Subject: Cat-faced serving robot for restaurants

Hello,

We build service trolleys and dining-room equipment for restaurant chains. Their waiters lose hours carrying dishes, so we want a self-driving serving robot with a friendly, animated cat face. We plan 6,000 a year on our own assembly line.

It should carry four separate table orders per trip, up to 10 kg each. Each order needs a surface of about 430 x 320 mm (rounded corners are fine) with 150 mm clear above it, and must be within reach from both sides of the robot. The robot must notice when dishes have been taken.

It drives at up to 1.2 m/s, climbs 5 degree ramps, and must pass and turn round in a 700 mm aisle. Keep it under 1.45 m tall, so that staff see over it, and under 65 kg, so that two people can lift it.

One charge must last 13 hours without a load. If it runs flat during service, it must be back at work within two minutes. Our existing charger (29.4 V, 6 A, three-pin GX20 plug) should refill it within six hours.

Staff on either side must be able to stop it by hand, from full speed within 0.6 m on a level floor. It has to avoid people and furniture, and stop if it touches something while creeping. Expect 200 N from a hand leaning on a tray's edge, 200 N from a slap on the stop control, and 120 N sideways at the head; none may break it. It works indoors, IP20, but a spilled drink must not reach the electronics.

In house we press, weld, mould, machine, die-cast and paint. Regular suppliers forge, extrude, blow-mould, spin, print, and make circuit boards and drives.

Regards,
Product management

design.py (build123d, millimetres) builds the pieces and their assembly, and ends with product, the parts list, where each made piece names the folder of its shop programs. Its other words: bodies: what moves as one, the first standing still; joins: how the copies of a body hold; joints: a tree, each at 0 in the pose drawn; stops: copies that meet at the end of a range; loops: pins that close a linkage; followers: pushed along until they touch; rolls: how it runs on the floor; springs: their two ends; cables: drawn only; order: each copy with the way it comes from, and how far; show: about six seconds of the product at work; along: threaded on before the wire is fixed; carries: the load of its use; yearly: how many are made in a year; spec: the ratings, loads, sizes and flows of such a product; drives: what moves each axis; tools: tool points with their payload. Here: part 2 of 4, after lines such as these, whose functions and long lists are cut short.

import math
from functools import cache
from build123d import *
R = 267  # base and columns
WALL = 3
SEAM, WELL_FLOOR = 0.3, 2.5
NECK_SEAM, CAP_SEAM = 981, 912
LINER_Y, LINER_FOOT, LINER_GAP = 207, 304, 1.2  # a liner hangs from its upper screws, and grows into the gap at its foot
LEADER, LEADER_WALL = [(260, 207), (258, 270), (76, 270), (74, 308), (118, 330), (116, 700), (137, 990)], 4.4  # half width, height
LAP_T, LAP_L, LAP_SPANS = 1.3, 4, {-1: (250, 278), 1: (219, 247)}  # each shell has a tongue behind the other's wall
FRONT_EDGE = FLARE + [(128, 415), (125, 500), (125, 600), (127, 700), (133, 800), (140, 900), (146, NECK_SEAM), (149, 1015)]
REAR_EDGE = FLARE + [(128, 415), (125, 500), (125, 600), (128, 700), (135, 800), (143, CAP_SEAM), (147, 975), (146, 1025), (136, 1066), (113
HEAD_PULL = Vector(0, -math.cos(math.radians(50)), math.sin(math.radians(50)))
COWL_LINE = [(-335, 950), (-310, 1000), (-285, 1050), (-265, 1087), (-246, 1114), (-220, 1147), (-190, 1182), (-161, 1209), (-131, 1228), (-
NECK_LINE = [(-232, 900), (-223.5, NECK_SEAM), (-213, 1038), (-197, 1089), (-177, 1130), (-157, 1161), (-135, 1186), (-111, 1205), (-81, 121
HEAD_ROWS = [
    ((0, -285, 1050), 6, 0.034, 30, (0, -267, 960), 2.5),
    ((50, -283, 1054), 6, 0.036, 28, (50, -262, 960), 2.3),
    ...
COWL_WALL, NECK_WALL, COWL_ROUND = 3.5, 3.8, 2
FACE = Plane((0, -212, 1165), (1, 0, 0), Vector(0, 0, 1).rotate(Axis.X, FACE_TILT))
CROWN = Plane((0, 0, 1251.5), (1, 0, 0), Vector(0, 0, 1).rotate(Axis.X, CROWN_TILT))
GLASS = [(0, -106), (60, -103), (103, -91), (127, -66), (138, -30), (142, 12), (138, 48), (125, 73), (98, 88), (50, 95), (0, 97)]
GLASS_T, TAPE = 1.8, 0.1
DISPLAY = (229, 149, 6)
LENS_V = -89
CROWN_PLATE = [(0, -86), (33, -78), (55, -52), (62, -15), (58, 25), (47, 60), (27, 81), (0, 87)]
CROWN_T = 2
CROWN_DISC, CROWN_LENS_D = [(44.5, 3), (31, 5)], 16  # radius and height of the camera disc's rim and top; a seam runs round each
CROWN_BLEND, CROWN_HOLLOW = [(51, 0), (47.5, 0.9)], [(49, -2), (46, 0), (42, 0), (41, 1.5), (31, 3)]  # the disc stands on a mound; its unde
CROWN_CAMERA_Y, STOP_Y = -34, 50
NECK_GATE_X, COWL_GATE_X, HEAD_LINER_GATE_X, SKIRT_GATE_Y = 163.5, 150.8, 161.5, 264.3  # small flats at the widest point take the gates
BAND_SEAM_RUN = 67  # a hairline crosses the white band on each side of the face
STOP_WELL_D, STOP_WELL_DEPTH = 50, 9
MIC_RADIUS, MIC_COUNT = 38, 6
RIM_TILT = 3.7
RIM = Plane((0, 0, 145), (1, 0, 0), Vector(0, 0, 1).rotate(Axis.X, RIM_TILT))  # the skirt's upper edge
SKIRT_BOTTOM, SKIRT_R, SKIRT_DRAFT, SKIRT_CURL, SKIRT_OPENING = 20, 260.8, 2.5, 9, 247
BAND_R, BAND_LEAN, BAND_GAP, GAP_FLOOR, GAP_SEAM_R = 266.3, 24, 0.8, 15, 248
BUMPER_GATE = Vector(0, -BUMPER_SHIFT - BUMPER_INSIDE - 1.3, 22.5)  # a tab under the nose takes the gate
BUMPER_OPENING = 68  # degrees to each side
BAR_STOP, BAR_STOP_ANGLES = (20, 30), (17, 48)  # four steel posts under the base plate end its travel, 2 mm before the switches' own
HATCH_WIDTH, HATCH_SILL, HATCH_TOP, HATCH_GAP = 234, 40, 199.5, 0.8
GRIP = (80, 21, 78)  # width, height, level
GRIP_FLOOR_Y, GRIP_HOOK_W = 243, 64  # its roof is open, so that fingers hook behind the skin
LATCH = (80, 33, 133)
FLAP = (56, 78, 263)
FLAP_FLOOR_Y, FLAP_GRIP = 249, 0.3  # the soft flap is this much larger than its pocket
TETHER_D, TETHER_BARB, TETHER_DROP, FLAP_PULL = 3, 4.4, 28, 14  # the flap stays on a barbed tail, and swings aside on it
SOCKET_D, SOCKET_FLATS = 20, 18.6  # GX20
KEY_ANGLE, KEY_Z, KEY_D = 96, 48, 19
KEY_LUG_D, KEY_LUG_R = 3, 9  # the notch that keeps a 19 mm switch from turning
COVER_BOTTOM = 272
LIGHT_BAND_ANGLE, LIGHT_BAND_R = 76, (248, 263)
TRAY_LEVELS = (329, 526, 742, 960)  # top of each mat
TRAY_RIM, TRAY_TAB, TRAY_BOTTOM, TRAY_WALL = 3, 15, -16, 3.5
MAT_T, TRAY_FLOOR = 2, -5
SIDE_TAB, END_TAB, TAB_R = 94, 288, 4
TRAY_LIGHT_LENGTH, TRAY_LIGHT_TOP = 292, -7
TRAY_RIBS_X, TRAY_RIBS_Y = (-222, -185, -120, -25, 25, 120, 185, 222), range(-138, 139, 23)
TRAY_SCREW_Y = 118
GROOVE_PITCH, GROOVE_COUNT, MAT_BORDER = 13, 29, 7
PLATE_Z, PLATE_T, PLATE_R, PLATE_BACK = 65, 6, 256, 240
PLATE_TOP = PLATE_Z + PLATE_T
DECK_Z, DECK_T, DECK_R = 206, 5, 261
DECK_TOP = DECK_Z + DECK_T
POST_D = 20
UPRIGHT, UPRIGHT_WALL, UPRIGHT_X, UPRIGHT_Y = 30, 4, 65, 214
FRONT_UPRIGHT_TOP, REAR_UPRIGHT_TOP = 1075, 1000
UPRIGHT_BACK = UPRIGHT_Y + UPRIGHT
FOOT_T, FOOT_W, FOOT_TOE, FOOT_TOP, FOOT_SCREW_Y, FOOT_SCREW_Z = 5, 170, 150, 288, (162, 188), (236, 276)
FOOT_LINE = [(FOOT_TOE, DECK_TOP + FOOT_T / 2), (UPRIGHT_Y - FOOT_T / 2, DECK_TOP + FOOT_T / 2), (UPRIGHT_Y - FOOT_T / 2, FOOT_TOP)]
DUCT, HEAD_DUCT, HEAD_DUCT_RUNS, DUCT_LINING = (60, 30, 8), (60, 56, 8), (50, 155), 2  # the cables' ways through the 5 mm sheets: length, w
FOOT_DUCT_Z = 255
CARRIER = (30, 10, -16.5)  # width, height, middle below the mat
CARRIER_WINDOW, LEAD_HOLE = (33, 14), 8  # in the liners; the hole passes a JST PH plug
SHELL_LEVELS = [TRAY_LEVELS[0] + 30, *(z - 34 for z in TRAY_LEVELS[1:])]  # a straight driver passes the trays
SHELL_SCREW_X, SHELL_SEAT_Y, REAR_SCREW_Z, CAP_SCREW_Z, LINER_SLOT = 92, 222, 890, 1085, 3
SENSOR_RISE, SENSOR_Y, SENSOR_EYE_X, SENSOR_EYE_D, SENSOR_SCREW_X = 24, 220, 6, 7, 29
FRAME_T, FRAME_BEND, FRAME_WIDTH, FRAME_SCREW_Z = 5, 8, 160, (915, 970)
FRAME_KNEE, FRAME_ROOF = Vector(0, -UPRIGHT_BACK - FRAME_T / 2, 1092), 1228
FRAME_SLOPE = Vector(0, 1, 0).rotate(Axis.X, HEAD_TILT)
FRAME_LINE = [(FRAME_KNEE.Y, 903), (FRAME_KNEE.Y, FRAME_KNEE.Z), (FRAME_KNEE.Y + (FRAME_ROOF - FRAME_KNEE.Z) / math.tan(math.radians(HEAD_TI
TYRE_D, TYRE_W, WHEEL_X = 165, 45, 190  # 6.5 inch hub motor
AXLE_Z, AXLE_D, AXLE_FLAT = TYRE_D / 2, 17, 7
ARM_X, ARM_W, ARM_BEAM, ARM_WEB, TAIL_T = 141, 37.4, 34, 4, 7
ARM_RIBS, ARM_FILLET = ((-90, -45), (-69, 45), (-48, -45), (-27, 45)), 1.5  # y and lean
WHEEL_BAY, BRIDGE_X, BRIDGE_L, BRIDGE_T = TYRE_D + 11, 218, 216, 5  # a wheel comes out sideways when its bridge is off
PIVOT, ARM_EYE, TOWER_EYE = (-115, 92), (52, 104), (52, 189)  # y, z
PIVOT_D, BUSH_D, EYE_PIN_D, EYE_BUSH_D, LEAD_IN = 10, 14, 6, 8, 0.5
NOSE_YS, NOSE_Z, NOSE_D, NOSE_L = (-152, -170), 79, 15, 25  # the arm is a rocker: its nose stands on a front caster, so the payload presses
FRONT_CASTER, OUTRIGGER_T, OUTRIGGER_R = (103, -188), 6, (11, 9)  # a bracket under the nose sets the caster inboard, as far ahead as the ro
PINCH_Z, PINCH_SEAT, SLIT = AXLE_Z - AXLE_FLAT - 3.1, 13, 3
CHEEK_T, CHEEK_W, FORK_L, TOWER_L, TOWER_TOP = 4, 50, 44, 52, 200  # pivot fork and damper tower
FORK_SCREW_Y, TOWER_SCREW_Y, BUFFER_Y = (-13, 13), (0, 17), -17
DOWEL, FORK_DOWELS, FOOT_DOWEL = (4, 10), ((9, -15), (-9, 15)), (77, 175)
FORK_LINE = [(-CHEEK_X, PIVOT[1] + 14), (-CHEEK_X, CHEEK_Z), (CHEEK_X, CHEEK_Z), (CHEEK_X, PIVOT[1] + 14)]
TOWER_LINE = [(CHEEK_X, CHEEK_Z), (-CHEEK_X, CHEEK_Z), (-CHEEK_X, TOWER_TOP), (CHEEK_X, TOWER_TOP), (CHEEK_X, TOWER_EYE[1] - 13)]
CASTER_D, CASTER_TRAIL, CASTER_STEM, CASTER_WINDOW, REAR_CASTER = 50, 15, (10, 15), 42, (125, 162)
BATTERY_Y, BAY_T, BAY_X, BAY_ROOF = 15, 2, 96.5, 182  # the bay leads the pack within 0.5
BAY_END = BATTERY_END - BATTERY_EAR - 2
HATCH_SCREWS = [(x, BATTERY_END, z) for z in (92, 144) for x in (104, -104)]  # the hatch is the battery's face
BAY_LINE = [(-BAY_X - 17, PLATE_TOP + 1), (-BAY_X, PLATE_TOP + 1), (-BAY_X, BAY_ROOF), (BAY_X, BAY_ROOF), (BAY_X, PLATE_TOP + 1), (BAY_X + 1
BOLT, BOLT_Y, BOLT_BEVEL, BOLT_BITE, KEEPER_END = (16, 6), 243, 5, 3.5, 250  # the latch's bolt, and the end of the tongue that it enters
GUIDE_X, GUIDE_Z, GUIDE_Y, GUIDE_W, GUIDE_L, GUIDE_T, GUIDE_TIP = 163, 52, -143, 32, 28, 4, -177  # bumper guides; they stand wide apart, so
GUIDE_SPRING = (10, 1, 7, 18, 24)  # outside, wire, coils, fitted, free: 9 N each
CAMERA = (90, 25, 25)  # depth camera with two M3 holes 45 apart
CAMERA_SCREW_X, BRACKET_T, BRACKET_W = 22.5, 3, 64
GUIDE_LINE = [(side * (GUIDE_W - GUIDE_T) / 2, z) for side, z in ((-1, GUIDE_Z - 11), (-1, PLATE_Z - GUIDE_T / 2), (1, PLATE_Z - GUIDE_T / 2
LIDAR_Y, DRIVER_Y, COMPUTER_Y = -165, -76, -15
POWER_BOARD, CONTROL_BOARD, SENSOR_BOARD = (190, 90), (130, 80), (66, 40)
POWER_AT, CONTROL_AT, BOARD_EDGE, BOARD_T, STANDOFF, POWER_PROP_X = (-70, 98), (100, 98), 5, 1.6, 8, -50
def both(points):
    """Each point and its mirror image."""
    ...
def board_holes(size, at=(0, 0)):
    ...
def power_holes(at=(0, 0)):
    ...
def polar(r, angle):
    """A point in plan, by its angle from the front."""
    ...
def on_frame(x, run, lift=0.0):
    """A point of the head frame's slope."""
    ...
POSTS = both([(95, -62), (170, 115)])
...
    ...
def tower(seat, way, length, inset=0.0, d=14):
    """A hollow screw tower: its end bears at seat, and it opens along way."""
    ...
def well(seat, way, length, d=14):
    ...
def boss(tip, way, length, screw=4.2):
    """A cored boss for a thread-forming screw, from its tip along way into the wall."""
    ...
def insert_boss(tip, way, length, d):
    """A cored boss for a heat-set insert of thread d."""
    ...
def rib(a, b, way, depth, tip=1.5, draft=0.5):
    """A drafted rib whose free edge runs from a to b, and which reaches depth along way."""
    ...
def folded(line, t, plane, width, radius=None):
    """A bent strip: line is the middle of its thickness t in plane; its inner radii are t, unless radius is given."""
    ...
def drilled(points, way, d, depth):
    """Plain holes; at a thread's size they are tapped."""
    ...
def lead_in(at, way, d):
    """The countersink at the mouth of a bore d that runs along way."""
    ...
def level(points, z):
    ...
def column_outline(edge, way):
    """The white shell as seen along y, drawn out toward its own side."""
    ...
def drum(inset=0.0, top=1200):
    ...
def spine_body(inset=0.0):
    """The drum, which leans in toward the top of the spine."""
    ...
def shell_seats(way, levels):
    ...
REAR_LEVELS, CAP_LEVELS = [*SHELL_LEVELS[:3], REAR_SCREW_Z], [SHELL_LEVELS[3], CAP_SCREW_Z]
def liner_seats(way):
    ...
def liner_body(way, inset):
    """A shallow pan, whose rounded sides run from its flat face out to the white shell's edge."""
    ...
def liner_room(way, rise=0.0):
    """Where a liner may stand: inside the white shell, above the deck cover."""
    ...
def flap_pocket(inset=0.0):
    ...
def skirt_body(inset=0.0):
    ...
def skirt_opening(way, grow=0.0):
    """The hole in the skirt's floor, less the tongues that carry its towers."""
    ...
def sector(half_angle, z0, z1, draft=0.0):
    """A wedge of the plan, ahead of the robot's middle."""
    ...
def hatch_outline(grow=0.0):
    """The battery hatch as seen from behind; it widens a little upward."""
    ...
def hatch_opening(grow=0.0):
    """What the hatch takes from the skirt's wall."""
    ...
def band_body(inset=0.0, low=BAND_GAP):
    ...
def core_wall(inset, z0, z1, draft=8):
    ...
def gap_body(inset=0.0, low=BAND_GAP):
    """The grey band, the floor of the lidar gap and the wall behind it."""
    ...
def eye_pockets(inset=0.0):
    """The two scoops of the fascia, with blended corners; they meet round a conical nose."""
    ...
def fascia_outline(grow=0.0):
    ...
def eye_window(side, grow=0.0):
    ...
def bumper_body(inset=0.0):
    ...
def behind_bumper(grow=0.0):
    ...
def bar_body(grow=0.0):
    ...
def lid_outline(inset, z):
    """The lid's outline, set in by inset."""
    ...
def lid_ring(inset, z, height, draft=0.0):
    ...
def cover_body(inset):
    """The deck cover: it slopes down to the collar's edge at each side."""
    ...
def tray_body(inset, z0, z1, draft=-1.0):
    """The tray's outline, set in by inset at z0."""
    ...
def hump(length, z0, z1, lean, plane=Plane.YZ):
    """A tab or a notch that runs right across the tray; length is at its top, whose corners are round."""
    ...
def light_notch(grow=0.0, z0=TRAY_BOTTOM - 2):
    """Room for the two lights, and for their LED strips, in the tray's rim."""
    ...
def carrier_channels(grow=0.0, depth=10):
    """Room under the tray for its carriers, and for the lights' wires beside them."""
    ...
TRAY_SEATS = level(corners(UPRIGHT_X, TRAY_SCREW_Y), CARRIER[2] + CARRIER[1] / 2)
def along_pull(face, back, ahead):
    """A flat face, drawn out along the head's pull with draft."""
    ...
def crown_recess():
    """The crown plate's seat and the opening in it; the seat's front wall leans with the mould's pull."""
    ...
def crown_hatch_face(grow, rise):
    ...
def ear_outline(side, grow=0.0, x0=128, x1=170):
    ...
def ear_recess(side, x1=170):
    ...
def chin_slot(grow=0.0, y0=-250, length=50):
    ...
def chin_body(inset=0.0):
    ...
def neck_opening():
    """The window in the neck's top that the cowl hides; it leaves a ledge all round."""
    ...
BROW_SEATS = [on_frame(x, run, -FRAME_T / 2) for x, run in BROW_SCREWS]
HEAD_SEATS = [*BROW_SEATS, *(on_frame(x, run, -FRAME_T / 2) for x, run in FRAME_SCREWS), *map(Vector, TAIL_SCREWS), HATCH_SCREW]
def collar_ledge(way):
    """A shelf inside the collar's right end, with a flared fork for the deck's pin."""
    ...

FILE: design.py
def collar_lap(way, grow=0.0):
    """A shell's tongue at the collar's right end, or with grow its room in the other shell."""
    z0, z1 = LAP_SPANS[way]
    return block(R - WALL - 5 * grow, R - WALL + LAP_T + grow, *sorted((way, -way * (LAP_L + 3 * grow))), z0 - 7 * grow, z1 + 7 * grow)


def flow_leader(way, levels):
    """A shell is thicker wherever nothing lies against it: that carries the melt up from the gate in its lower edge, and stiffens the collar."""
    field = prism([(s * x, 0, z) for s in (1, -1) for x, z in LEADER[::s]], BACK * way * 270)
    return field.cut(drum(LEADER_WALL), *(rod(p, BACK * way, 17, 40, -2) for p in shell_seats(way, levels)))


def and_mirrored(solid):
    return [solid, solid.mirror(Plane.YZ)]


def make_front_shell():
    with BuildPart() as shell:
        add(drum(top=NECK_SEAM))
        add(column_outline(FRONT_EDGE, -1), mode=Mode.INTERSECT)
        bosses = [boss(p, -BACK, 36) for p in shell_seats(-1, SHELL_LEVELS)]
        ribs = [rib((x, -253, 230), (x, -253, 960), -BACK, 16) for x in (-35, 35)]
        add(drum(WALL).cut(*bosses, *ribs, flow_leader(-1, SHELL_LEVELS), *and_mirrored(collar_ledge(-1))), mode=Mode.SUBTRACT)
        add(and_mirrored(collar_lap(-1)))
        add(and_mirrored(collar_lap(1, 0.15)), mode=Mode.SUBTRACT)
    return shell.part


def flatted(grow, z0, z1):
    """The charge socket's barrel: its two flats keep it from turning."""
    return rod((0, 0, z0), UP, SOCKET_D + 2 * grow, z1 - z0) & block(-SOCKET_FLATS / 2 - grow, SOCKET_FLATS / 2 + grow, -20, 20, z0, z1)


SOCKET = facing((0, FLAP_FLOOR_Y, FLAP[2]), 1).location
TETHER = Vector(0, FLAP_FLOOR_Y, FLAP[2] - TETHER_DROP)


def make_rear_shell():
    with BuildPart() as shell:
        add(drum(top=CAP_SEAM))
        add(column_outline(REAR_EDGE, 1), mode=Mode.INTERSECT)
        bosses = [boss(p, BACK, 36) for p in shell_seats(1, REAR_LEVELS)]
        ribs = [rib((x, 253, 320), (x, 253, 895), BACK, 16) for x in (-35, 35)]
        add(drum(WALL).cut(*bosses, *ribs, flow_leader(1, REAR_LEVELS), flap_pocket(2.5), *and_mirrored(collar_ledge(1))), mode=Mode.SUBTRACT)
        add(and_mirrored(collar_lap(1)))
        add(and_mirrored(collar_lap(-1, 0.15)), mode=Mode.SUBTRACT)
        add(flap_pocket(), mode=Mode.SUBTRACT)
        add(tapered(14, 8, 3, facing((0, R - 1.5, FLAP[2] + FLAP[1] / 2 + 1), 1), 5, 10), mode=Mode.SUBTRACT)  # nail notch
        add([flatted(0.1, -4, 2).moved(SOCKET), rod(TETHER, -BACK, TETHER_D + 0.4, 4, start=-2)], mode=Mode.SUBTRACT)
    return shell.part


def make_spine_cap():
    with BuildPart() as cap:
        add(spine_body())
        add(column_outline(REAR_EDGE, 1) & slab(CAP_SEAM + SEAM, 1140), mode=Mode.INTERSECT)
        add(spine_body(WALL).cut(*(boss(p, BACK, 36) for p in shell_seats(1, CAP_LEVELS))), mode=Mode.SUBTRACT)
    return cap.part


def liner_towers(way):
    """(seat, diameter); the lower screws to the uprights stand in slots, in wider towers."""
    lower, upper = liner_seats(way)[:2], liner_seats(way)[2:]
    return [(p, 14) for p in shell_seats(way, REAR_LEVELS + CAP_LEVELS if way > 0 else SHELL_LEVELS) + upper] + [(p, 14 + LINER_SLOT) for p in lower]


def liner(way):
    inward = BACK * -way
    eyes = [Vector(0, SENSOR_Y, z + SENSOR_RISE) for z in TRAY_LEVELS] * (way > 0)
    mounts = [boss(p + RIGHT * x, inward, 12, 2.9) for p in eyes for x in (-SENSOR_SCREW_X, SENSOR_SCREW_X)]
    screens = [rib(p + inward + UP * 6, p + inward - UP * 6, inward, 11) for p in eyes]  # between sender and receiver
    with BuildPart() as pan:
        add(liner_body(way, 0))
        add(liner_room(way), mode=Mode.INTERSECT)
        add(liner_body(way, WALL).cut(*(tower(p, inward, 18, d=d) for p, d in liner_towers(way)), *mounts, *screens), mode=Mode.SUBTRACT)
        add([well(p, inward, 18, d) for p, d in liner_towers(way)], mode=Mode.SUBTRACT)
        add([tapered(4.6, 4.6 + LINER_SLOT, 2.2, facing(p - inward, -way), WELL_FLOOR + 2) for p in liner_seats(way)[:2]], mode=Mode.SUBTRACT)
        windows = both([(UPRIGHT_X, way * (LINER_Y + WALL + 0.5), z + CARRIER[2]) for z in TRAY_LEVELS[1:]])
        add([tapered(*CARRIER_WINDOW, 1.5, facing(p, -way), WALL + 1, 12) for p in windows], mode=Mode.SUBTRACT)  # flared to take the carriers
        if way > 0:
            add(drilled(both([(SENSOR_EYE_X, LINER_Y, p.Z) for p in eyes]), BACK, SENSOR_EYE_D, WALL + 1), mode=Mode.SUBTRACT)
            add(drilled(both([(SHELL_SCREW_X, LINER_Y, z + CARRIER[2] + 1) for z in TRAY_LEVELS]), BACK, LEAD_HOLE, WALL + 1), mode=Mode.SUBTRACT)
    return pan.part


def make_front_liner():
    return liner(-1)


def make_rear_liner():
    return liner(1)


def flap_hollow():
    return tapered(FLAP[0] - 4, FLAP[1] - 4, 11, facing((0, FLAP_FLOOR_Y + 4, FLAP[2]), 1), 20, -1)


def make_charge_flap():
    with BuildPart() as flap:
        add(flap_pocket(FLAP_GRIP) & block(-40, 40, FLAP_FLOOR_Y + 6, 280, 200, 320))
        add(drum(-0.6), mode=Mode.INTERSECT)
        add(flap_hollow() & drum(2), mode=Mode.SUBTRACT)
        barb = TETHER - BACK * (2.5 + FLAP_PULL)
        add([rod(barb, BACK, TETHER_D, R - 1 - barb.Y), rod(barb, -BACK, TETHER_BARB, 4, -15)])
    return flap.part


# ---------------------------------------------------------------- head
def make_cowl():
    bosses = [insert_boss(p + HEAD_PULL * FRAME_T, HEAD_PULL, 50, 4) for p in BROW_SEATS] + [boss(p, HEAD_PULL, 34) for p in TAIL_SCREWS] + [boss(p, HEAD_PULL, 26) for p in CHEEK_SCREWS]
    with BuildPart() as cowl:
        add(cowl_body(0))
        top, side = (body.shells()[0] for body in (cowl_top(0), cowl_side(0)))
        fillet([e for e in cowl.edges() if max(skin.distance_to(e @ 0.5) for skin in (top, side)) < 0.05], COWL_ROUND)  # round the face, the ears and the crown
        add(block(-COWL_GATE_X, COWL_GATE_X, -320, 200, 1000, 1320), mode=Mode.INTERSECT)
        add(under(COWL_LINE, 0.15), mode=Mode.SUBTRACT)
        add(cowl_body(COWL_WALL), mode=Mode.SUBTRACT)
        add([b & cowl_body(COWL_WALL / 2) for b in bosses])
        add(along_pull(outline(GLASS, -0.4).moved(FACE.offset(-GLASS_T - TAPE).location), 0, 4), mode=Mode.SUBTRACT)
        add(along_pull(rounded(DISPLAY[0] + 4, DISPLAY[1] + 4, 2, FACE), 6, 1), mode=Mode.SUBTRACT)
        add(along_pull(rounded(24, 24, 2, FACE.shift_origin(FACE.from_local_coords((0, LENS_V + 4)))), 6, 1), mode=Mode.SUBTRACT)
        add(crown_recess(), mode=Mode.SUBTRACT)
        add(along_pull(crown_hatch_face(SEAM, -1.5), 0, 5), mode=Mode.SUBTRACT)
        add(rod(HATCH_SCREW, HEAD_PULL, 10, 25, start=8), mode=Mode.SUBTRACT)
        add([ear_recess(1), ear_recess(-1)], mode=Mode.SUBTRACT)
    return cowl.part


def make_neck():
    with BuildPart() as neck:
        add(neck_body(0) & block(-NECK_GATE_X, NECK_GATE_X, -320, 220, 900, 1300))
        add(below_neck(), mode=Mode.SUBTRACT)
        cups = [Vector(p) - HEAD_PULL * WELL_FLOOR for p in CHEEK_SCREWS]
        add(neck_body(NECK_WALL).cut(*(tower(p, HEAD_PULL, 16, d=15) for p in cups)), mode=Mode.SUBTRACT)
        add([well(p, HEAD_PULL, 16, 15) for p in cups], mode=Mode.SUBTRACT)
        add(neck_opening() & under(COWL_LINE, 2) - under(COWL_LINE, -NECK_WALL - 1), mode=Mode.SUBTRACT)
        add(chin_slot(), mode=Mode.SUBTRACT)
        add(slab(-SEAM, SEAM, Plane(on_frame(0, BAND_SEAM_RUN), RIGHT, FRAME_SLOPE)) - neck_side(0.4), mode=Mode.SUBTRACT)
    return neck.part


def make_head_liner():
    with BuildPart() as pan:
        add(head_liner_body(0))
        add(under(NECK_LINE, -0.15) & block(-HEAD_LINER_GATE_X, HEAD_LINER_GATE_X, -300, 220, NECK_SEAM + SEAM, 1300), mode=Mode.INTERSECT)
        add(head_liner_body(WALL), mode=Mode.SUBTRACT)
        add([tower(p, -HEAD_PULL, 60) & head_liner_body(WALL / 2) for p in HEAD_SEATS])
        add([well(p, -HEAD_PULL, 60) for p in HEAD_SEATS], mode=Mode.SUBTRACT)
    return pan.part


def crown_body(inset=0.0):
    """The crown plate's top with its camera disc, less the stop button's well; with inset, its underside."""
    line = [Vector(r, 0, z + CROWN_T - inset) for r, z in CROWN_HOLLOW] if inset else [Vector(r, 0, z) for r, z in CROWN_BLEND + CROWN_DISC]
    edges = [Edge.make_line(p, q) for p, q in zip(line, line[1:])] if inset else [Edge.make_three_point_arc(*line[:3]), Edge.make_line(*line[2:])]
    return (slab(-40, -inset) + turned(edges).moved(Pos(0, CROWN_CAMERA_Y, 0))) - rod((0, STOP_Y, -STOP_WELL_DEPTH - inset), UP, STOP_WELL_D - 1 + 2 * inset, 30, 3)


def make_crown_plate():
    with BuildPart() as plate:
        add(Solid.extrude(outline(CROWN_PLATE).moved(Pos(0, 0, -25)), UP * 35))
        add(crown_body(), mode=Mode.INTERSECT)
        add(crown_body(CROWN_T), mode=Mode.SUBTRACT)
        with BuildSketch():
            with Locations((0, STOP_Y)):
                Circle(11.15)  # 22 mm panel hole
            with Locations((0, CROWN_CAMERA_Y)):
                Circle(CROWN_LENS_D / 2)
                with PolarLocations(MIC_RADIUS, MIC_COUNT, 30):
                    Circle(1)
        extrude(amount=25, both=True, mode=Mode.SUBTRACT)
        add([rod((0, CROWN_CAMERA_Y, z - 0.5), UP, 2 * r + 0.2, 2) - rod((0, CROWN_CAMERA_Y, z - 1), UP, 2 * r - 1.4, 3) for r, z in CROWN_DISC], mode=Mode.SUBTRACT)
        add(rod((0, CROWN_CAMERA_Y, CROWN_DISC[1][1] - 0.9), UP, CROWN_LENS_D, 1, 70), mode=Mode.SUBTRACT)  # the lens's dish
    return plate.part


def make_crown_hatch():
    with BuildPart() as hatch:
        extrude(crown_hatch_face(-0.15, -1.4), amount=2.8, dir=HEAD_PULL)
        add(Solid.extrude(Face(Wire(ring([(x, y - 1, 1200) for (x, y, z), *_ in HEAD_ROWS[11:]]))), UP * 80), mode=Mode.INTERSECT)
        add(boss(HATCH_SCREW, HEAD_PULL, 30) & slab(-40, -1.4, CROWN))
    return hatch.part


def ear_light(side):
    with BuildPart() as light:
        add(ear_outline(side))
        add(cowl_side(0), mode=Mode.INTERSECT)
        add(cowl_side(1.8), mode=Mode.SUBTRACT)
    return light.part


def make_right_ear_light():
    return ear_light(1)

def make_left_ear_light():
    with BuildPart() as light:
        add(ear_light(1))
        mirror(about=Plane.YZ, mode=Mode.REPLACE)
    return light.part


def make_chin_window():
    with BuildPart() as cup:
        add(chin_body())
        add(neck_side(-0.3), mode=Mode.INTERSECT)
        add(chin_body(1.8), mode=Mode.SUBTRACT)
    return cup.part


# ---------------------------------------------------------------- base
def skirt_shelf():
    """It lies under the base plate's rim, and is notched for the bumper's stops and the fascia's screws."""
    notches = [rib(Vector(x, y) * 0.8 + UP * 50, Vector(x, y) * 1.2 + UP * 50, UP, 20, w, 1) for places, w in ((BUMPER_STOPS, BAR_STOP[0] + 2), (FASCIA_BOSSES, 10)) for x, y in places]
    return sector(BUMPER_OPENING - 8, PLATE_Z - WALL, PLATE_Z).cut(rod((0, 0, 0), UP, 2 * 240, 100), *notches)


def skirt(way):
    """One half, as it leaves its mould."""
    seats = [Vector(p) for p in SKIRT_TOWERS[way]]
    with BuildPart() as half:
        add(skirt_body())
        add(slab(-200, 0, RIM) & block(-300, 300, *((SEAM / 2, 300) if way > 0 else (-SKIRT_GATE_Y, -SEAM / 2)), 0, 200), mode=Mode.INTERSECT)
        shelf = [skirt_shelf()] * (way < 0)
        add(skirt_body(WALL).cut(*(tower(p, -UP, p.Z - SKIRT_BOTTOM - 1) for p in seats), *shelf), mode=Mode.SUBTRACT)
        add(skirt_opening(way) & slab(0, SKIRT_BOTTOM + WALL + 1) - [tower(p, -UP, 50, -1) for p in seats], mode=Mode.SUBTRACT)
        add([well(p, -UP, 50) for p in seats], mode=Mode.SUBTRACT)
        if way < 0:
            add(sector(BUMPER_OPENING, 0, PLATE_Z - WALL, 2), mode=Mode.SUBTRACT)  # the bumper covers it
            add(eye_pockets(WALL + BAND_GAP), mode=Mode.SUBTRACT)
            add(drilled(level(SKIRT_LUGS, PLATE_Z - WALL), UP, 4.5, 5), mode=Mode.SUBTRACT)
        else:
            add(hatch_opening(), mode=Mode.SUBTRACT)
    return half.part


KEYS = [Plane((*polar(SKIRT_R + (KEY_Z - SKIRT_BOTTOM) * tan(SKIRT_DRAFT), a), KEY_Z), z_dir=(*polar(1, a), -tan(SKIRT_DRAFT))) for a in (KEY_ANGLE, -KEY_ANGLE)]
KEY_HOLES = [(KEY_LUG_R, KEY_LUG_D), (0, KEY_D + 0.2)]


def make_front_skirt():
    return skirt(-1)


def make_rear_skirt():
    with BuildPart() as half:
        add(skirt(1))
        add([rod(key.from_local_coords((x, 0)), -key.z_dir, d, 8, start=-2) for key in KEYS for x, d in KEY_HOLES], mode=Mode.SUBTRACT)
    return half.part


def make_gap_cover():
    with BuildPart() as cover:
        add(gap_body())
        add(gap_body(WALL, -5).cut(*(boss((x, y, DECK_Z - 16), UP, 20) for x, y in CORE_BOSSES)), mode=Mode.SUBTRACT)
        add(core_opening(), mode=Mode.SUBTRACT)
        add(drilled(level(CORE_BOSSES, DECK_Z), -UP, 3.4, WALL + 1), mode=Mode.SUBTRACT)
        add([fascia_outline(SEAM / 2), hatch_outline(HATCH_GAP)], mode=Mode.SUBTRACT)
        floor = RIM.from_local_coords((0, 0, GAP_FLOOR - 0.5))
        add((rod(floor, RIM.z_dir, 2 * GAP_SEAM_R + 0.8, 1, 20) - rod(floor, RIM.z_dir, 2 * GAP_SEAM_R - 0.8, 1, -20)) - core_wall(-1, 130, DECK_Z), mode=Mode.SUBTRACT)  # a seam runs round the gap's floor
    return cover.part


def core_opening():
    return core_wall(20, DECK_Z - 8, DECK_Z + 5, 1) & rod((0, 0, 150), UP, 2 * 222, 80)


def make_fascia():
    with BuildPart() as fascia:
        add(band_body() & slab(0, GAP_FLOOR, RIM))
        add(eye_pockets(WALL) & rod((0, 0, 80), UP, 2 * (BAND_R - 0.5), 80) & slab(-80, BAND_GAP, RIM))
        room = (band_body(WALL, -5) & slab(-10, GAP_FLOOR - WALL, RIM)) - eye_pockets(WALL)
        add(room, mode=Mode.SUBTRACT)
        add([boss(p, UP, 45) - eye_pockets(WALL) for p in level(FASCIA_BOSSES, PLATE_TOP)])
        add([eye_pockets(), eye_window(1), eye_window(-1)], mode=Mode.SUBTRACT)
        add(fascia_outline(-SEAM / 2), mode=Mode.INTERSECT)
    return fascia.part


def make_bumper():
    with BuildPart() as bumper:
        add(bumper_body())
        add(tapered(10, 2.8, 0.3, Plane(BUMPER_GATE), 3))
        add(behind_bumper(), mode=Mode.SUBTRACT)
        add(bumper_body(WALL), mode=Mode.SUBTRACT)
        add(bar_body(TAPE), mode=Mode.SUBTRACT)  # the bar's seat
        add([insert_boss((x, GUIDE_TIP, GUIDE_Z), -BACK, 52, 5) & bumper_body(WALL / 2) for x in (GUIDE_X, -GUIDE_X)])
    return bumper.part


def make_bumper_bar():
    with BuildPart() as bar:
        add(bar_body())
    return bar.part


def grip_pocket(inset=0.0):
    return tapered(GRIP[0] - 2 + 2 * inset, GRIP[1] - 2 + 2 * inset, 6 + inset, facing((0, GRIP_FLOOR_Y - inset, GRIP[2]), 1), 30, 2)


def grip_hook():
    """The grip's open roof."""
    return tapered(GRIP_HOOK_W, 14, 1, facing((0, SKIRT_R + 2, GRIP[2] + GRIP[1] / 2 + 4), -1), 26, 1)


def under_hatch_rim(rise=0.0):
    """All that lies under the skirt's upper edge, drawn along y with draft so that the hatch leaves its mould."""
    a, m, b = (Vector(x, 150, RIM.origin.Z + math.sqrt(R ** 2 - x ** 2) * (tan(RIM_TILT) + tan(1)) - 150 * tan(1) + rise) for x in (-125, 0, 125))
    ends = [b, Vector(b.X, 150, 0), Vector(a.X, 150, 0), a]
    return Solid.extrude(Face(Wire([Edge.make_three_point_arc(a, m, b), *(Edge.make_line(p, q) for p, q in zip(ends, ends[1:]))])), (BACK - UP * tan(1)) * 170)


def make_battery_hatch():
    with BuildPart() as hatch:
        add(skirt_body() & under_hatch_rim())
        add(hatch_outline(), mode=Mode.INTERSECT)
        bosses = [boss(p, BACK, 30) for p in HATCH_SCREWS] + [boss((x, LATCH_BACK + 2.5, LATCH[2] + z), BACK, 16, 2.9) for x, y, z in LATCH_SCREWS]
        add(skirt_body(WALL).cut(grip_pocket(2.5) - grip_hook(), *bosses), mode=Mode.SUBTRACT)
        ledge = (skirt_body(1) & slab(-12, 5, RIM) & under_hatch_rim()) + (band_body(WALL + TAPE, -1) & slab(-1, 12, RIM))  # the band is bonded to it
        add((ledge - band_body(WALL + 1.9, -20)) & block(-100, 100, 200, 300, 151, 200))
        add([grip_pocket(), tapered(LATCH[0], LATCH[1], 7, facing((0, 255, LATCH[2]), 1), 20)], mode=Mode.SUBTRACT)
    return hatch.part


def make_hatch_band():
    with BuildPart() as band:
        add(band_body())
        add(hatch_outline() & slab(100, HATCH_TOP), mode=Mode.INTERSECT)
        add(band_body(WALL, -5), mode=Mode.SUBTRACT)
    return band.part


def cover_notches(grow=0.0):
    """Room for the two columns."""
    return [tapered(2 * UPRIGHT_X + UPRIGHT + 4 + 2 * grow, 80 + 2 * grow, 2, Plane((0, way * (UPRIGHT_Y + 38), 260)), 50, 0.5) for way in (1, -1)]


def under_seal(drop=0.0, bottom=COVER_BOTTOM - 2):
    """All that lies under the seal's upper edge, or under a line that runs lower by drop."""
    half = [*((y + drop * (z - SEAL_LINE[0][1]) / 30, z - drop) for y, z in SEAL_LINE), (SEAL_LINE[-1][0] + 4, bottom)]
    return prism([(-300, s * y, z) for s in (1, -1) for y, z in half[::s]], RIGHT * 600)


def seal_seat(grow=0.0):
    """The rebate in the deck cover's edge."""
    return under_seal(-grow) - rod((0, 0, COVER_BOTTOM - 5), UP, 2 * (SEAL_SEAT_R - 0.1 - grow), 50, 0.6)


def make_collar_seal():
    with BuildPart() as seal:
        add(tube(2 * (SEAL_SEAT_R + SEAL[0]), 2 * SEAL_SEAT_R, COVER_BOTTOM, LINER_FOOT) & block(0, 300, -300, 300, 0, 400))
        add(under_seal(), mode=Mode.INTERSECT)
        add(under_seal(SEAL[1], COVER_BOTTOM - 3), mode=Mode.SUBTRACT)
    return seal.part


def make_deck_cover():
    seats = level(COVER_TOWERS, DECK_TOP)
    with BuildPart() as cover:
        add(cover_body(0) & slab(COVER_BOTTOM, 320))
        add(cover_body(WALL), mode=Mode.SUBTRACT)
        add([tower(p, UP, LINER_FOOT - DECK_TOP - 1, d=16) for p in seats])
        add([well(p, UP, 100, 16) for p in seats], mode=Mode.SUBTRACT)
        add([*cover_notches(), seal_seat()], mode=Mode.SUBTRACT)
        add([boss(p, UP, 11, 2.9) for p in level(LID_SCREWS, COAMING_Z - 12)])
        add([rod(p, UP, LID_STOP_D, GASKET_FITTED, start=-1) for p in level([*LID_SCREWS, (0, LID_BAR_Y)], COAMING_Z)])  # they set the gasket's squeeze
        add(drilled(level(LID_SCREWS, LID_Z), -UP, 2.3, WALL + 3) + drilled(level(TRAY_POSTS, COAMING_Z), -UP, TRAY_POST[0] + 2, WALL + 0.5), mode=Mode.SUBTRACT)
        add(lid_ring(COAMING_IN + COAMING_W, GUTTER_Z - 2, 8, 1) - block(-200, 200, LID_BAR_Y - 6, LID_BAR_Y + 6, 290, 310), mode=Mode.SUBTRACT)  # the lid's opening
        add(tapered(LID[0] - 2 * (COAMING_IN + COAMING_W), 10, 2, Plane((0, LID_BAR_Y, COAMING_Z - WALL + 0.5)), -1.7, -5))  # it leads the melt from the sprue
    return cover.part


def make_lid_gasket():
    with BuildPart() as gasket:
        add(lid_ring(COAMING_IN + 0.5, COAMING_Z, GASKET_T))
        add(lid_ring(COAMING_IN + COAMING_W - 0.5, COAMING_Z, GASKET_T), mode=Mode.SUBTRACT)
        add(drilled(level(LID_SCREWS, COAMING_Z), UP, LID_STOP_D + 1, GASKET_T + 1) + drilled(level(TRAY_POSTS, COAMING_Z), UP, TRAY_POST[0] + 1.5, GASKET_T + 1), mode=Mode.SUBTRACT)
    return gasket.part


def light_band_body(inset=0.0, top=DECK_Z):
    """A shallow trough under the deck's rim."""
    inner, outer, low = LIGHT_BAND_R[0] + inset, LIGHT_BAND_R[1] - inset, HATCH_TOP + 0.5 + inset
    lean = (top - low) * tan(2)
    section = Face(Wire.make_polygon([(0, -inner - 0.2, low), (0, 0.2 - outer, low), (0, 0.2 - outer - lean, top), (0, lean - inner - 0.2, top)]))
    angle = LIGHT_BAND_ANGLE - 0.2 + 2 * inset
    return Solid.revolve(section.rotate(Axis.Z, -angle / 2), angle, Axis.Z)


def make_light_band():
    with BuildPart() as band:
        add(light_band_body())
        add(light_band_body(2.5, DECK_Z + 1), mode=Mode.SUBTRACT)
    return band.part


# ---------------------------------------------------------------- trays: z = 0 is the top of the mat
def make_tray():
    with BuildPart() as tray:
        add(tray_body(0, TRAY_BOTTOM, TRAY_TAB + 1))
        add(tray_body(TRAY_WALL + 0.4, -MAT_T, TRAY_TAB + 2, 1), mode=Mode.SUBTRACT)
        tabs = [hump(length, TRAY_RIM, TRAY_TAB, 10, plane) for length, plane in ((SIDE_TAB, SIDE), (END_TAB, ACROSS))]
        add(slab(TRAY_RIM, 30).cut(*tabs), mode=Mode.SUBTRACT)
        ribs = [rib((-270, y, TRAY_BOTTOM + 1), (270, y, TRAY_BOTTOM + 1), UP, 12, 2.8) for y in TRAY_RIBS_Y]  # stout, for a hand that leans on the edge; the mat hides their sink marks
        ribs += [rib((x, -end, TRAY_BOTTOM + 1.5), (x, end, TRAY_BOTTOM + 1.5), UP, 12, 2) for x in TRAY_RIBS_X for end in [TRAY_RIBS_Y[-1 if abs(x) < 200 else -2]]]
        add(tray_body(TRAY_WALL + 0.2, TRAY_FLOOR, TRAY_BOTTOM - 1, 1).cut(*ribs, *(tower(p, UP, 7) for p in TRAY_SEATS)), mode=Mode.SUBTRACT)
        add([well(p, UP, 9) for p in TRAY_SEATS], mode=Mode.SUBTRACT)
        add([light_notch(), *carrier_channels()], mode=Mode.SUBTRACT)
    return tray.part


def make_mat():
    inset = TRAY_WALL + 0.9
    with BuildPart() as mat:
        add(tray_body(inset, -MAT_T, 0, 0))
        grooves = []
        for k in range(GROOVE_COUNT):  # waves that draw together and part
            y = (k - GROOVE_COUNT // 2) * GROOVE_PITCH
            wave = [Vector(x, y + 15 * math.sin(x / 36 + 1.2 * math.sin(y / 34)), -0.7) for x in range(-260, 261, 20)]
            a, b = ([p + BACK * d for p in wave] for d in (-0.8, 0.8))
            grooves.append(Solid.extrude(Face(Wire([Edge.make_spline(a), Edge.make_line(a[-1], b[-1]), Edge.make_spline(b), Edge.make_line(a[0], b[0])])), UP))
        add(Compound(grooves) & tray_body(inset + MAT_BORDER + 0.8, -2, 2, 0), mode=Mode.SUBTRACT)
        add(tray_body(inset + MAT_BORDER, -0.7, 1, 0) - tray_body(inset + MAT_BORDER + 1.6, -2, 2, 0), mode=Mode.SUBTRACT)  # they end in a groove round the border
    return mat.part


def make_tray_light():
    with BuildPart() as light:
        add(tray_body(0, TRAY_BOTTOM, TRAY_LIGHT_TOP))
        add(tray_body(TRAY_WALL - 0.3, TRAY_BOTTOM - 1, 0, 1), mode=Mode.SUBTRACT)
        add(hump(TRAY_LIGHT_LENGTH - 0.4, TRAY_BOTTOM - 1, TRAY_LIGHT_TOP - TAPE, 2).moved(Pos(X=300)), mode=Mode.INTERSECT)
    return light.part


# ---------------------------------------------------------------- frame; a hole of 3, 4, 5 or 6 is tapped, unless a dowel stands in it
SIDE, ACROSS = Plane.YZ, Plane.XZ


def holes(*sets):
    """Round holes in the open sketch: (diameter, places), ..."""
    return [Pos(*p) * Circle(d / 2, mode=Mode.PRIVATE) for d, places in sets for p in places]


def make_base_plate():
    with BuildPart() as plate:
        with BuildSketch(Plane.XY.offset(PLATE_Z)) as blank:
            Circle(PLATE_R)
            with Locations((0, PLATE_BACK + 20)):
                Rectangle(300, 40, mode=Mode.SUBTRACT)
            with Locations(both([(WHEEL_X - TYRE_W / 2 + 57.5, 0)])):
                RectangleRounded(120, WHEEL_BAY, 6, mode=Mode.SUBTRACT)
            with Locations(both([(ARM_X + 10, -23)])):  # the axle clamps dip through, and a key reaches their screws
                RectangleRounded(ARM_W + 25, 94, 4, mode=Mode.SUBTRACT)
            with Locations(both([(ARM_X - ARM_W / 2 - 8, 0)])):  # and so do the motors' leads
                RectangleRounded(34, 26, 6, mode=Mode.SUBTRACT)
            add([outrigger_outline(s, CASTER_WINDOW / 2, OUTRIGGER_R[1] + 3) for s in (1, -1)], mode=Mode.SUBTRACT)  # the front casters rock in these
            add(holes((6.6, POSTS + BUFFERS), (4.5, FASCIA_BOSSES + TOWER_SCREWS), (GROMMET[1], PLATE_DUCTS), (5, FORK_SCREWS),
                      (CASTER_STEM[0], REAR_CASTERS), (6, BUMPER_STOPS), (DOWEL[0], PLATE_DOWELS),
                      (4, [p[:2] for p in SKIRT_TOWERS[1]] + BRIDGE_SCREWS + SKIRT_LUGS + BAY_SCREWS + DRIVER_SCREWS + SOCKET_SCREWS + GUIDE_SCREWS + SWITCH_SCREWS + BRACKET_SCREWS)), mode=Mode.SUBTRACT)
        extrude(amount=PLATE_T)
    return plate.part


def make_bridge():
    """It closes a wheel's bay, carries the front skirt, and backs both skirts against a knock."""
    with BuildPart() as bridge:
        with BuildSketch(Plane.XY.offset(PLATE_Z - BRIDGE_T)) as blank:
            half = [(BRIDGE_X, -BRIDGE_L / 2), (BRIDGE_X + 14, -BRIDGE_L / 2), (PLATE_R - 1, -30)]
            Polygon(*half, *((x, -y) for x, y in half[::-1]), align=None)
            fillet(blank.vertices(), 4)
            add(holes((4.5, BRIDGE_SCREWS[:2]), (4, [(SKIRT_TOWERS[-1][0][0], s * SKIRT_TOWERS[-1][0][1]) for s in (1, -1)])), mode=Mode.SUBTRACT)
        extrude(amount=BRIDGE_T)
    return bridge.part


def make_service_lid():
    with BuildPart() as lid:
        with BuildSketch(Plane.XY.offset(LID_Z)):
            add(lid_outline(0, 0))
            add(holes((3.4, LID_SCREWS), (5.5, TRAY_POSTS)), mode=Mode.SUBTRACT)
        extrude(amount=LID_T)
    return lid.part


def make_deck():
    with BuildPart() as deck:
        with BuildSketch(Plane.XY.offset(DECK_Z)):
            Circle(DECK_R)
            with Locations(both([(DUCT_X, DUCT_Y)])):
                RectangleRounded(*DUCT, rotation=90, mode=Mode.SUBTRACT)
            with Locations(SPEAKERS + VENTS):
                with GridLocations(14, 1, 4, 1):
                    SlotOverall(34, 6, rotation=90, mode=Mode.SUBTRACT)
            with Locations([Rot(0, 0, a) * Pos(0, -LIGHT_DUCT_R - 7) for a in LIGHT_DUCT_ANGLES]):
                SlotCenterToCenter(14, 6, rotation=90, mode=Mode.SUBTRACT)
            add(holes((6.6, POSTS), (4.5, CORE_BOSSES), (3.4, LIDAR_SCREWS), (14, [(0, LIDAR_Y)]), (5, FOOT_SCREWS), (DOWEL[0], DECK_DOWELS),
                      (4, COVER_TOWERS + SPEAKER_SCREWS + COLLAR_PINS), (3, STANDOFFS + MODULE_SCREWS)), mode=Mode.SUBTRACT)
        extrude(amount=DECK_T)
    return deck.part


def make_post():
    with BuildPart() as post:
        with BuildSketch():
            Circle(POST_D / 2)
        extrude(amount=DECK_Z - PLATE_TOP)
        add([tapped(z, way, 6, *POST_TAP) for z, way in (((0, 0, 0), UP), ((0, 0, DECK_Z - PLATE_TOP), -UP))], mode=Mode.SUBTRACT)
    return post.part


def tapped(at, way, d, thread, depth):
    """A blind tapped hole: the thread, and the drilled core beyond it."""
    return rod(at, way, d, thread, start=-1) + rod(at, way, CORES[d], depth)


def make_foot():
    with BuildPart() as foot:
        add(folded(FOOT_LINE, FOOT_T, SIDE, FOOT_W))
        with BuildSketch(Plane.XY.offset(DECK_TOP)):  # clear of the lidar's screws
            with Locations((0, FOOT_TOE)):
                RectangleRounded(84, 88, 8)
            add(holes((5.5, both([(UPRIGHT_X, y) for y in FOOT_SCREW_Y])), (DOWEL[0] + 0.1, both([FOOT_DOWEL]))))
        extrude(amount=FOOT_T, mode=Mode.SUBTRACT)
        with BuildSketch(ACROSS.offset(-UPRIGHT_Y)):
            with Locations((0, FOOT_DUCT_Z)):
                RectangleRounded(*DUCT)
            add(holes((5, both([(UPRIGHT_X, z) for z in FOOT_SCREW_Z]))))
        extrude(amount=FOOT_T, mode=Mode.SUBTRACT)
    return foot.part


def upright_holes(front):
    """(diameter, height) in the wall toward the trays, and in the outer wall."""
    carriers = [z + CARRIER[2] for z in TRAY_LEVELS[1:]]
    inner = [(5.5, z) for z in (*FOOT_SCREW_Z, *carriers)] + [(4, z) for z in SHELL_LEVELS[::3]]
    return inner, [(11.5, z) for z in (*FOOT_SCREW_Z, *carriers)] + [(4, z) for z in (*FRAME_SCREW_Z, NECK_PLUG_Z)] * front


def upright(top, front):
    """The wall at y = 0 looks toward the trays."""
    with BuildPart() as tube:
        with BuildSketch(Plane.XY.offset(DECK_TOP)):
            with Locations((0, UPRIGHT / 2)):
                Rectangle(UPRIGHT, UPRIGHT)
                Rectangle(UPRIGHT - 2 * UPRIGHT_WALL, UPRIGHT - 2 * UPRIGHT_WALL, mode=Mode.SUBTRACT)
        extrude(amount=top - DECK_TOP)
        for wall, y, way in zip(upright_holes(front), (0, UPRIGHT), (BACK, -BACK)):
            add([rod((0, y, z), way, d, UPRIGHT_WALL + 1) for d, z in wall], mode=Mode.SUBTRACT)
    return tube.part


def make_front_upright():
    return upright(FRONT_UPRIGHT_TOP, True)


def make_rear_upright():
    return upright(REAR_UPRIGHT_TOP, False)


def make_carrier():
    with BuildPart() as bar:
        with BuildSketch(ACROSS):
            Rectangle(*CARRIER[:2])
        extrude(amount=UPRIGHT_Y, both=True)
        add([tapped(BACK * way * UPRIGHT_Y, BACK * -way, 5, *CARRIER_TAP) for way in (1, -1)], mode=Mode.SUBTRACT)
        with Locations((0, TRAY_SCREW_Y), (0, -TRAY_SCREW_Y)):
            Hole(2)
    return bar.part


def make_bottom_carrier():
    with BuildPart() as bar:
        with BuildSketch(ACROSS.offset(-LID_Y)):
            Rectangle(*CARRIER[:2])
        extrude(amount=BOTTOM_CARRIER_L / 2, both=True)
        with Locations((0, TRAY_SCREW_Y), (0, -TRAY_SCREW_Y)):
            Hole(2)
        with Locations([(0, y) for y in TRAY_POST_YS]):
            Hole(2.75)
    return bar.part


def make_head_frame():
    with BuildPart() as frame:
        add(folded(FRAME_LINE, FRAME_T, SIDE, FRAME_WIDTH, FRAME_BEND))
        with BuildSketch(ACROSS.offset(UPRIGHT_BACK)):
            with Locations((0, 1042)):  # the chin camera looks through
                RectangleRounded(CAMERA[0] + 3, 48, 4)
            with Locations((0, 960)):  # saves weight high up
                RectangleRounded(76, 80, 10)
            add(holes((4.5, both([(UPRIGHT_X, z) for z in FRAME_SCREW_Z])), (4, both([(CAMERA_SCREW_X, CHIN_SCREW_Z)]))))
        extrude(amount=FRAME_T, mode=Mode.SUBTRACT)
        with BuildSketch(Plane(on_frame(0, 0, -FRAME_T / 2), RIGHT, HEAD_PULL)):
            with Locations([(0, run) for run in HEAD_DUCT_RUNS]):
                RectangleRounded(*HEAD_DUCT)
            add(holes((4.5, BROW_SCREWS), (4, FRAME_SCREWS)))
        extrude(amount=FRAME_T, mode=Mode.SUBTRACT)
        add(drilled(level(CROWN_CAMERA_SCREWS, FRAME_ROOF + FRAME_T / 2), -UP, 3, FRAME_T + 1), mode=Mode.SUBTRACT)
    return frame.part


def camera_screws(camera, back=0):
    return [camera.from_local_coords((x, 0, -CAMERA[2] - back)) for x in (CAMERA_SCREW_X, -CAMERA_SCREW_X)]


def make_low_bracket():
    with BuildPart() as bracket:
        add(folded(LOW_BRACKET_LINE, BRACKET_T, SIDE, BRACKET_W))
        add(drilled(camera_screws(LOW_CAMERA), -LOW_CAMERA.z_dir, 3.4, BRACKET_T + 1), mode=Mode.SUBTRACT)
        add(drilled(level(both([(CAMERA_SCREW_X, BRACKET_FOOT_Y)]), PLATE_TOP), UP, 4.5, BRACKET_T + 1), mode=Mode.SUBTRACT)
    return bracket.part


def make_chin_bracket():
    with BuildPart() as bracket:
        add(folded(CHIN_BRACKET_LINE, BRACKET_T, SIDE, BRACKET_W))
        add(drilled(camera_screws(CHIN_CAMERA), -CHIN_CAMERA.z_dir, 3.4, BRACKET_T + 1), mode=Mode.SUBTRACT)
        add(drilled(both([(CAMERA_SCREW_X, -UPRIGHT_BACK - FRAME_T, CHIN_SCREW_Z)]), -BACK, 4.5, BRACKET_T + 1), mode=Mode.SUBTRACT)
    return bracket.part

def make_battery_bay():
    with BuildPart() as bay:
        add(folded(BAY_LINE, BAY_T, ACROSS.offset(-(BATTERY_Y + BAY_END) / 2), BAY_END - BATTERY_Y))
        with BuildSketch(Plane.XY.offset(BAY_ROOF)):  # the tongue that the latch's bolt enters
            with Locations((0, BAY_END)):
                RectangleRounded(44, 2 * (KEEPER_END - BAY_END), 3)
        extrude(amount=BAY_T / 2, both=True)
        with BuildSketch(Plane.XY.offset(BAY_ROOF)):
            with Locations((0, BOLT_Y)):
                RectangleRounded(BOLT[0] + 4, BOLT[1] + 1.2, 1)
            with Locations((0, (BATTERY_Y + BAY_END) / 2 - 5)):  # air for the pack
                RectangleRounded(150, 140, 12)
        extrude(amount=BAY_T, both=True, mode=Mode.SUBTRACT)
        add(drilled(level(BAY_SCREWS, PLATE_TOP), UP, 4.5, BAY_T + 1), mode=Mode.SUBTRACT)
    return bay.part


def make_guide():
    with BuildPart() as guide:
        add(folded(GUIDE_LINE, GUIDE_T, SIDE, GUIDE_L))
        add([rod((0, 0, GUIDE_Z), BACK, GUIDE_BORE, GUIDE_W), rod((0, 0, GUIDE_Z), -BACK, GUIDE_MOUTH, GUIDE_W)], mode=Mode.SUBTRACT)
        add(drilled(level(both([(GUIDE_SCREW_X, 0)]), PLATE_Z), -UP, 4.5, GUIDE_T + 1), mode=Mode.SUBTRACT)
    return guide.part


def tube(outer, bore, z0, z1):
    with BuildPart() as part:
        with BuildSketch(Plane.XY.offset(z0)):
            Circle(outer / 2)
            Circle(bore / 2, mode=Mode.SUBTRACT)
        extrude(amount=z1 - z0)
    return part.part


def make_bumper_spring():
    return tube(GUIDE_SPRING[0], GUIDE_SPRING[0] - 2 * GUIDE_SPRING[1], 0, GUIDE_SPRING[3])


# ---------------------------------------------------------------- suspension: x = 0 is the middle of the arm
def make_pivot_fork():
    with BuildPart() as fork:
        add(folded(FORK_LINE, CHEEK_T, ACROSS, FORK_L))
        with BuildSketch(SIDE) as cheek:
            with Locations((0, PIVOT[1] - 12)):
                Rectangle(FORK_L, 50)
            chamfer(cheek.vertices().group_by(Axis.Y)[-1], 11)
            add(holes((PIVOT_D, [(0, PIVOT[1])])), mode=Mode.SUBTRACT)
        extrude(amount=CHEEK_W, both=True, mode=Mode.INTERSECT)
        add(drilled([(0, y, PLATE_TOP) for y in FORK_SCREW_Y], UP, 5.5, CHEEK_T + 1), mode=Mode.SUBTRACT)
        add(drilled(level(FORK_DOWELS, PLATE_TOP), UP, DOWEL[0] + 0.1, CHEEK_T + 1), mode=Mode.SUBTRACT)
        add([lead_in((s * CHEEK_W / 2, 0, PIVOT[1]), RIGHT * -s, PIVOT_D) for s in (1, -1)], mode=Mode.SUBTRACT)
    return fork.part


def make_damper_tower():
    with BuildPart() as tower:
        add(folded(TOWER_LINE, CHEEK_T, ACROSS, TOWER_L))
        add(rod((-CHEEK_W, 0, TOWER_EYE[1]), RIGHT, EYE_PIN_D + 0.1, 2 * CHEEK_W), mode=Mode.SUBTRACT)
        add(drilled([(0, y, PLATE_TOP) for y in (*TOWER_SCREW_Y, BUFFER_Y)], UP, 4, CHEEK_T + 1), mode=Mode.SUBTRACT)
    return tower.part


def link(a, ra, b, rb):
    """The outline round two circles."""
    a, b = Vector(a), Vector(b)
    sides = [(b - a).normalized().rotate(Axis.Z, s * math.degrees(math.acos((ra - rb) / (b - a).length))) for s in (1, -1)]
    way = (b - a).normalized()
    return Face(Wire([Edge.make_three_point_arc(a + sides[0] * ra, a - way * ra, a + sides[1] * ra), Edge.make_line(a + sides[1] * ra, b + sides[1] * rb),
                      Edge.make_three_point_arc(b + sides[1] * rb, b + way * rb, b + sides[0] * rb), Edge.make_line(b + sides[0] * rb, a + sides[0] * ra)]))


def outrigger_outline(side, caster_r, nose_r):
    """The outline round a front caster's stem and the two screws of the arm's nose."""
    circles = [(Vector(side * x, y), r) for x, y, r in ((*FRONT_CASTER, caster_r), *((ARM_X, y, nose_r) for y in NOSE_YS[::-1]))][::side]
    outward = [(b - a).normalized().rotate(Axis.Z, -math.degrees(math.acos((ra - rb) / (b - a).length))) for (a, ra), (b, rb) in zip(circles, circles[1:] + circles)]
    arcs = [Edge.make_three_point_arc(p + u * r, p + (v - u).normalized().rotate(Axis.Z, -90) * r, p + v * r) for (p, r), u, v in zip(circles, outward[-1:] + outward, outward)]
    return Face(Wire([edge for a, b in zip(arcs, arcs[1:] + arcs) for edge in (a, Edge.make_line(a @ 1, b @ 0))]))


def make_caster_bracket():
    """The right one; turned over, it is the left one."""
    with BuildPart() as bracket:
        with BuildSketch():
            add(outrigger_outline(1, *OUTRIGGER_R))
            add(holes((CASTER_STEM[0], [FRONT_CASTER]), (6, NOSE_SCREWS[::2])), mode=Mode.SUBTRACT)
        extrude(amount=OUTRIGGER_T / 2, both=True)
    return bracket.part


def pinch_core(way):
    """The pin that cores one half of the clamp's lug."""
    return rod((0, way * 3.5, PINCH_Z), BACK * way, 3.6, 12, 2) + rod((0, way * 3.5, PINCH_Z), BACK * way, 4.6, 220, start=12)


def nose_core():
    """The slide that forms the nose's top and cores its two screw holes."""
    top = Plane((0, sum(NOSE_YS) / 2, NOSE_Z + NOSE_L))
    return tapered(NOSE_D + 0.4, NOSE_YS[0] - NOSE_YS[1] + NOSE_D + 0.4, 3, top, 60).fuse(*(rod((0, y, NOSE_Z - 1), UP, 4.6, NOSE_L + 2, 1.5) for y in NOSE_YS))


def arm_casting():
    """The swing arm as it leaves the die: a wide beam with slanted ribs against the wheel's twist, two hubs, a tail, the clamp's lug, and a nose for the caster's bracket."""
    nose = (NOSE_YS[1] + 7, PIVOT[1])
    with BuildPart() as arm:
        for face, half in ((link(PIVOT, 11.7, (0, PIVOT[1]), 13.4), ARM_BEAM / 2), (link((4, 96), 8, ARM_EYE, 8), TAIL_T / 2), (rounded(2 * PINCH_SEAT + 2, 14, 2, Plane((0, PINCH_Z + 1.5))), 5.5),
                           (link(PIVOT, 11.3, nose, 11.1), NOSE_D / 2 + 4)):
            extrude(SIDE * face, amount=half, both=True, taper=2)
        for at, d in ((PIVOT, BUSH_D + 9), ((0, AXLE_Z), AXLE_D + 10)):
            add([rod((s * ARM_W / 2, *at), RIGHT * -s, d - 1.5, ARM_W / 2, 2) for s in (1, -1)])
        for s in (1, -1):
            with BuildSketch(SIDE.offset(s * ARM_W / 2)) as pockets:
                add(link(PIVOT, 8.8, (0, PIVOT[1]), 9.8))
                for y, lean in ARM_RIBS:
                    with Locations((y, PIVOT[1])):
                        Rectangle(40, 1.9, rotation=lean, mode=Mode.SUBTRACT)
                add(link(PIVOT, 8, nose, 7.8))
                add(holes((BUSH_D + 7.7, [PIVOT]), (AXLE_D + 8.7, [(0, AXLE_Z)])), mode=Mode.SUBTRACT)
                offset(amount=-ARM_FILLET)
                offset(amount=ARM_FILLET)
            extrude(pockets.sketch, amount=-s * (ARM_W - ARM_WEB) / 2, taper=1.5, mode=Mode.SUBTRACT)
        stock = prism([(x, NOSE_YS[1] - 15, z) for x, z in ((0, NOSE_Z - 0.8), (15, NOSE_Z - 0.1), (15, 120), (-15, 120), (-15, NOSE_Z - 0.1))], BACK * 50)
        add([rod((0, y, NOSE_Z), UP, NOSE_D, NOSE_L, start=-1) & stock for y in NOSE_YS])
        add(nose_core(), mode=Mode.SUBTRACT)
        for s in (1, -1):
            add([rod((0, *at), RIGHT * s, d - 2.2, ARM_W / 2 + 1, 2) for at, d in ((PIVOT, BUSH_D), ((0, AXLE_Z), AXLE_D))], mode=Mode.SUBTRACT)
            add(pinch_core(s), mode=Mode.SUBTRACT)
    return arm.part


ARM_BORES = [(PIVOT, BUSH_D, ARM_W), ((0, AXLE_Z), AXLE_D, ARM_W), (ARM_EYE, EYE_BUSH_D, TAIL_T)]  # place, diameter, length


def make_swing_arm():
    with BuildPart() as arm:
        add(arm_casting())
        for at, d, length in ARM_BORES:
            add([rod((-ARM_W, *at), RIGHT, d, 2 * ARM_W), *(lead_in((s * length / 2, *at), RIGHT * -s, d) for s in (1, -1))], mode=Mode.SUBTRACT)
        add(block(-NOSE_D, NOSE_D, NOSE_YS[1] - NOSE_D, NOSE_YS[0] + NOSE_D, NOSE_Z - 2, NOSE_Z), mode=Mode.SUBTRACT)  # the bracket's seat
        add(drilled([(0, y, NOSE_Z) for y in NOSE_YS], UP, 6.6, NOSE_L + 1), mode=Mode.SUBTRACT)
        add(block(-ARM_W, ARM_W, -SLIT / 2, SLIT / 2, 50, SLIT_TOP), mode=Mode.SUBTRACT)
        add(block(-ARM_W, ARM_W, -PINCH_SEAT - 8, -PINCH_SEAT, 50, PINCH_Z + 5.5), mode=Mode.SUBTRACT)  # the pinch screw's seat
        add([rod((0, 0, PINCH_Z), -BACK, 6.6, 20), rod((0, 0, PINCH_Z), BACK, 6, 20)], mode=Mode.SUBTRACT)  # the screw crosses the axle's flat
    return arm.part


# ---------------------------------------------------------------- circuit boards
def board(size, places):
    with BuildPart() as bare:
        with BuildSketch():
            RectangleRounded(*size, 2)
            add(holes((3.2, places)), mode=Mode.SUBTRACT)
        extrude(amount=BOARD_T)
    return bare.part


def make_power_board():
    return board(POWER_BOARD, power_holes())


def make_control_board():
    return board(CONTROL_BOARD, board_holes(CONTROL_BOARD))


def make_tray_board():
    return board(SENSOR_BOARD, both([(SENSOR_SCREW_X, 0)]))


# ---------------------------------------------------------------- standard parts: a screw bears on z = 0 and points down
def spun(*outline):
    """A turned shape, from its (radius, height) outline."""
    with BuildPart() as part:
        with BuildSketch(Plane.XZ):
            Polygon(*outline, align=None)
        revolve(axis=Axis.Z)
    return part.part


def screw(d, length, head, height, key, dome=0.0, tip=0.1):
    with BuildPart() as part:
        with BuildSketch(Plane.XZ):
            with BuildLine():
                Polyline((head / 2 - dome, height), (0, height), (0, -length), (max(d * (0.5 - tip), 0.4), -length), (d / 2, tip * d - length), (d / 2, 0), (head / 2, 0), (head / 2, height * (0.15 if dome else 1)))
                if dome:
                    RadiusArc((head / 2, height * 0.15), (head / 2 - dome, height), -0.6 * head)
            make_face()
        revolve(axis=Axis.Z)
        with BuildSketch(Plane.XY.offset(height)):
            RegularPolygon(key / 2, 6, major_radius=False)
        extrude(amount=-0.6 * height, mode=Mode.SUBTRACT)
    return part.part


@cache
def make_button_screw(d, length):  # ISO 7380
    return screw(d, length, 1.9 * d, 0.55 * d, {3: 2, 4: 2.5, 5: 3}[d], 0.5 * d)


@cache
def make_cap_screw(d, length):  # ISO 4762
    return screw(d, length, {5: 8.5, 6: 10}[d], d, d - 1)


@cache
def make_tapping_screw(d, length):
    return screw(d, length, 1.9 * d, 0.83 * d, 0.6 * d, 0.35 * d, 0.8)


@cache
def make_shoulder_screw(d, length):  # ISO 7379
    thread, end, head, height = SHOULDERS[d]
    with BuildPart() as part:
        add(screw(d - 0.03, length, head, height, d / 2, tip=0.04))
        add(rod((0, 0, -length), -UP, thread, end))
    return part.part


@cache
def make_nut(d, flats, height, collar=0.0):
    with BuildPart() as nut:
        with BuildSketch():
            RegularPolygon(flats / 2, 6, major_radius=False)
        extrude(amount=height)
        if collar:
            add(rod((0, 0, height), UP, 0.93 * flats, collar, -15))
        Hole(d / 2)
    return nut.part


def make_standoff(d, flats, length, stud):
    with BuildPart() as post:
        with BuildSketch():
            RegularPolygon(flats / 2, 6, major_radius=False)
        extrude(amount=length)
        add(rod((0, 0, 0), -UP, d, stud))
        add(rod((0, 0, length), -UP, d, 2 * d), mode=Mode.SUBTRACT)
    return post.part


def make_pivot_bush():
    bore, outer = PIVOT_D / 2 + 0.02, BUSH_D / 2 + 0.02
    return spun((bore, 2), (9, 2), (9, 0), (outer, 0), (outer, -11.5), (outer - 0.5, -12), (bore, -12))


def make_eye_bush():
    bore, outer, half = EYE_PIN_D / 2 + 0.02, EYE_BUSH_D / 2 + 0.015, TAIL_T / 2
    end = [(bore, half - 0.2), (bore + 0.2, half), (outer - 0.3, half), (outer, half - 0.5)]
    return spun(*end, *((r, -z) for r, z in end[::-1]))


def make_dowel():  # ISO 2338
    r, length = DOWEL[0] / 2, DOWEL[1]
    return spun((0, 0), (r - 0.2, 0), (r, 0.6), (r, length - 0.6), (r - 0.2, length), (0, length))
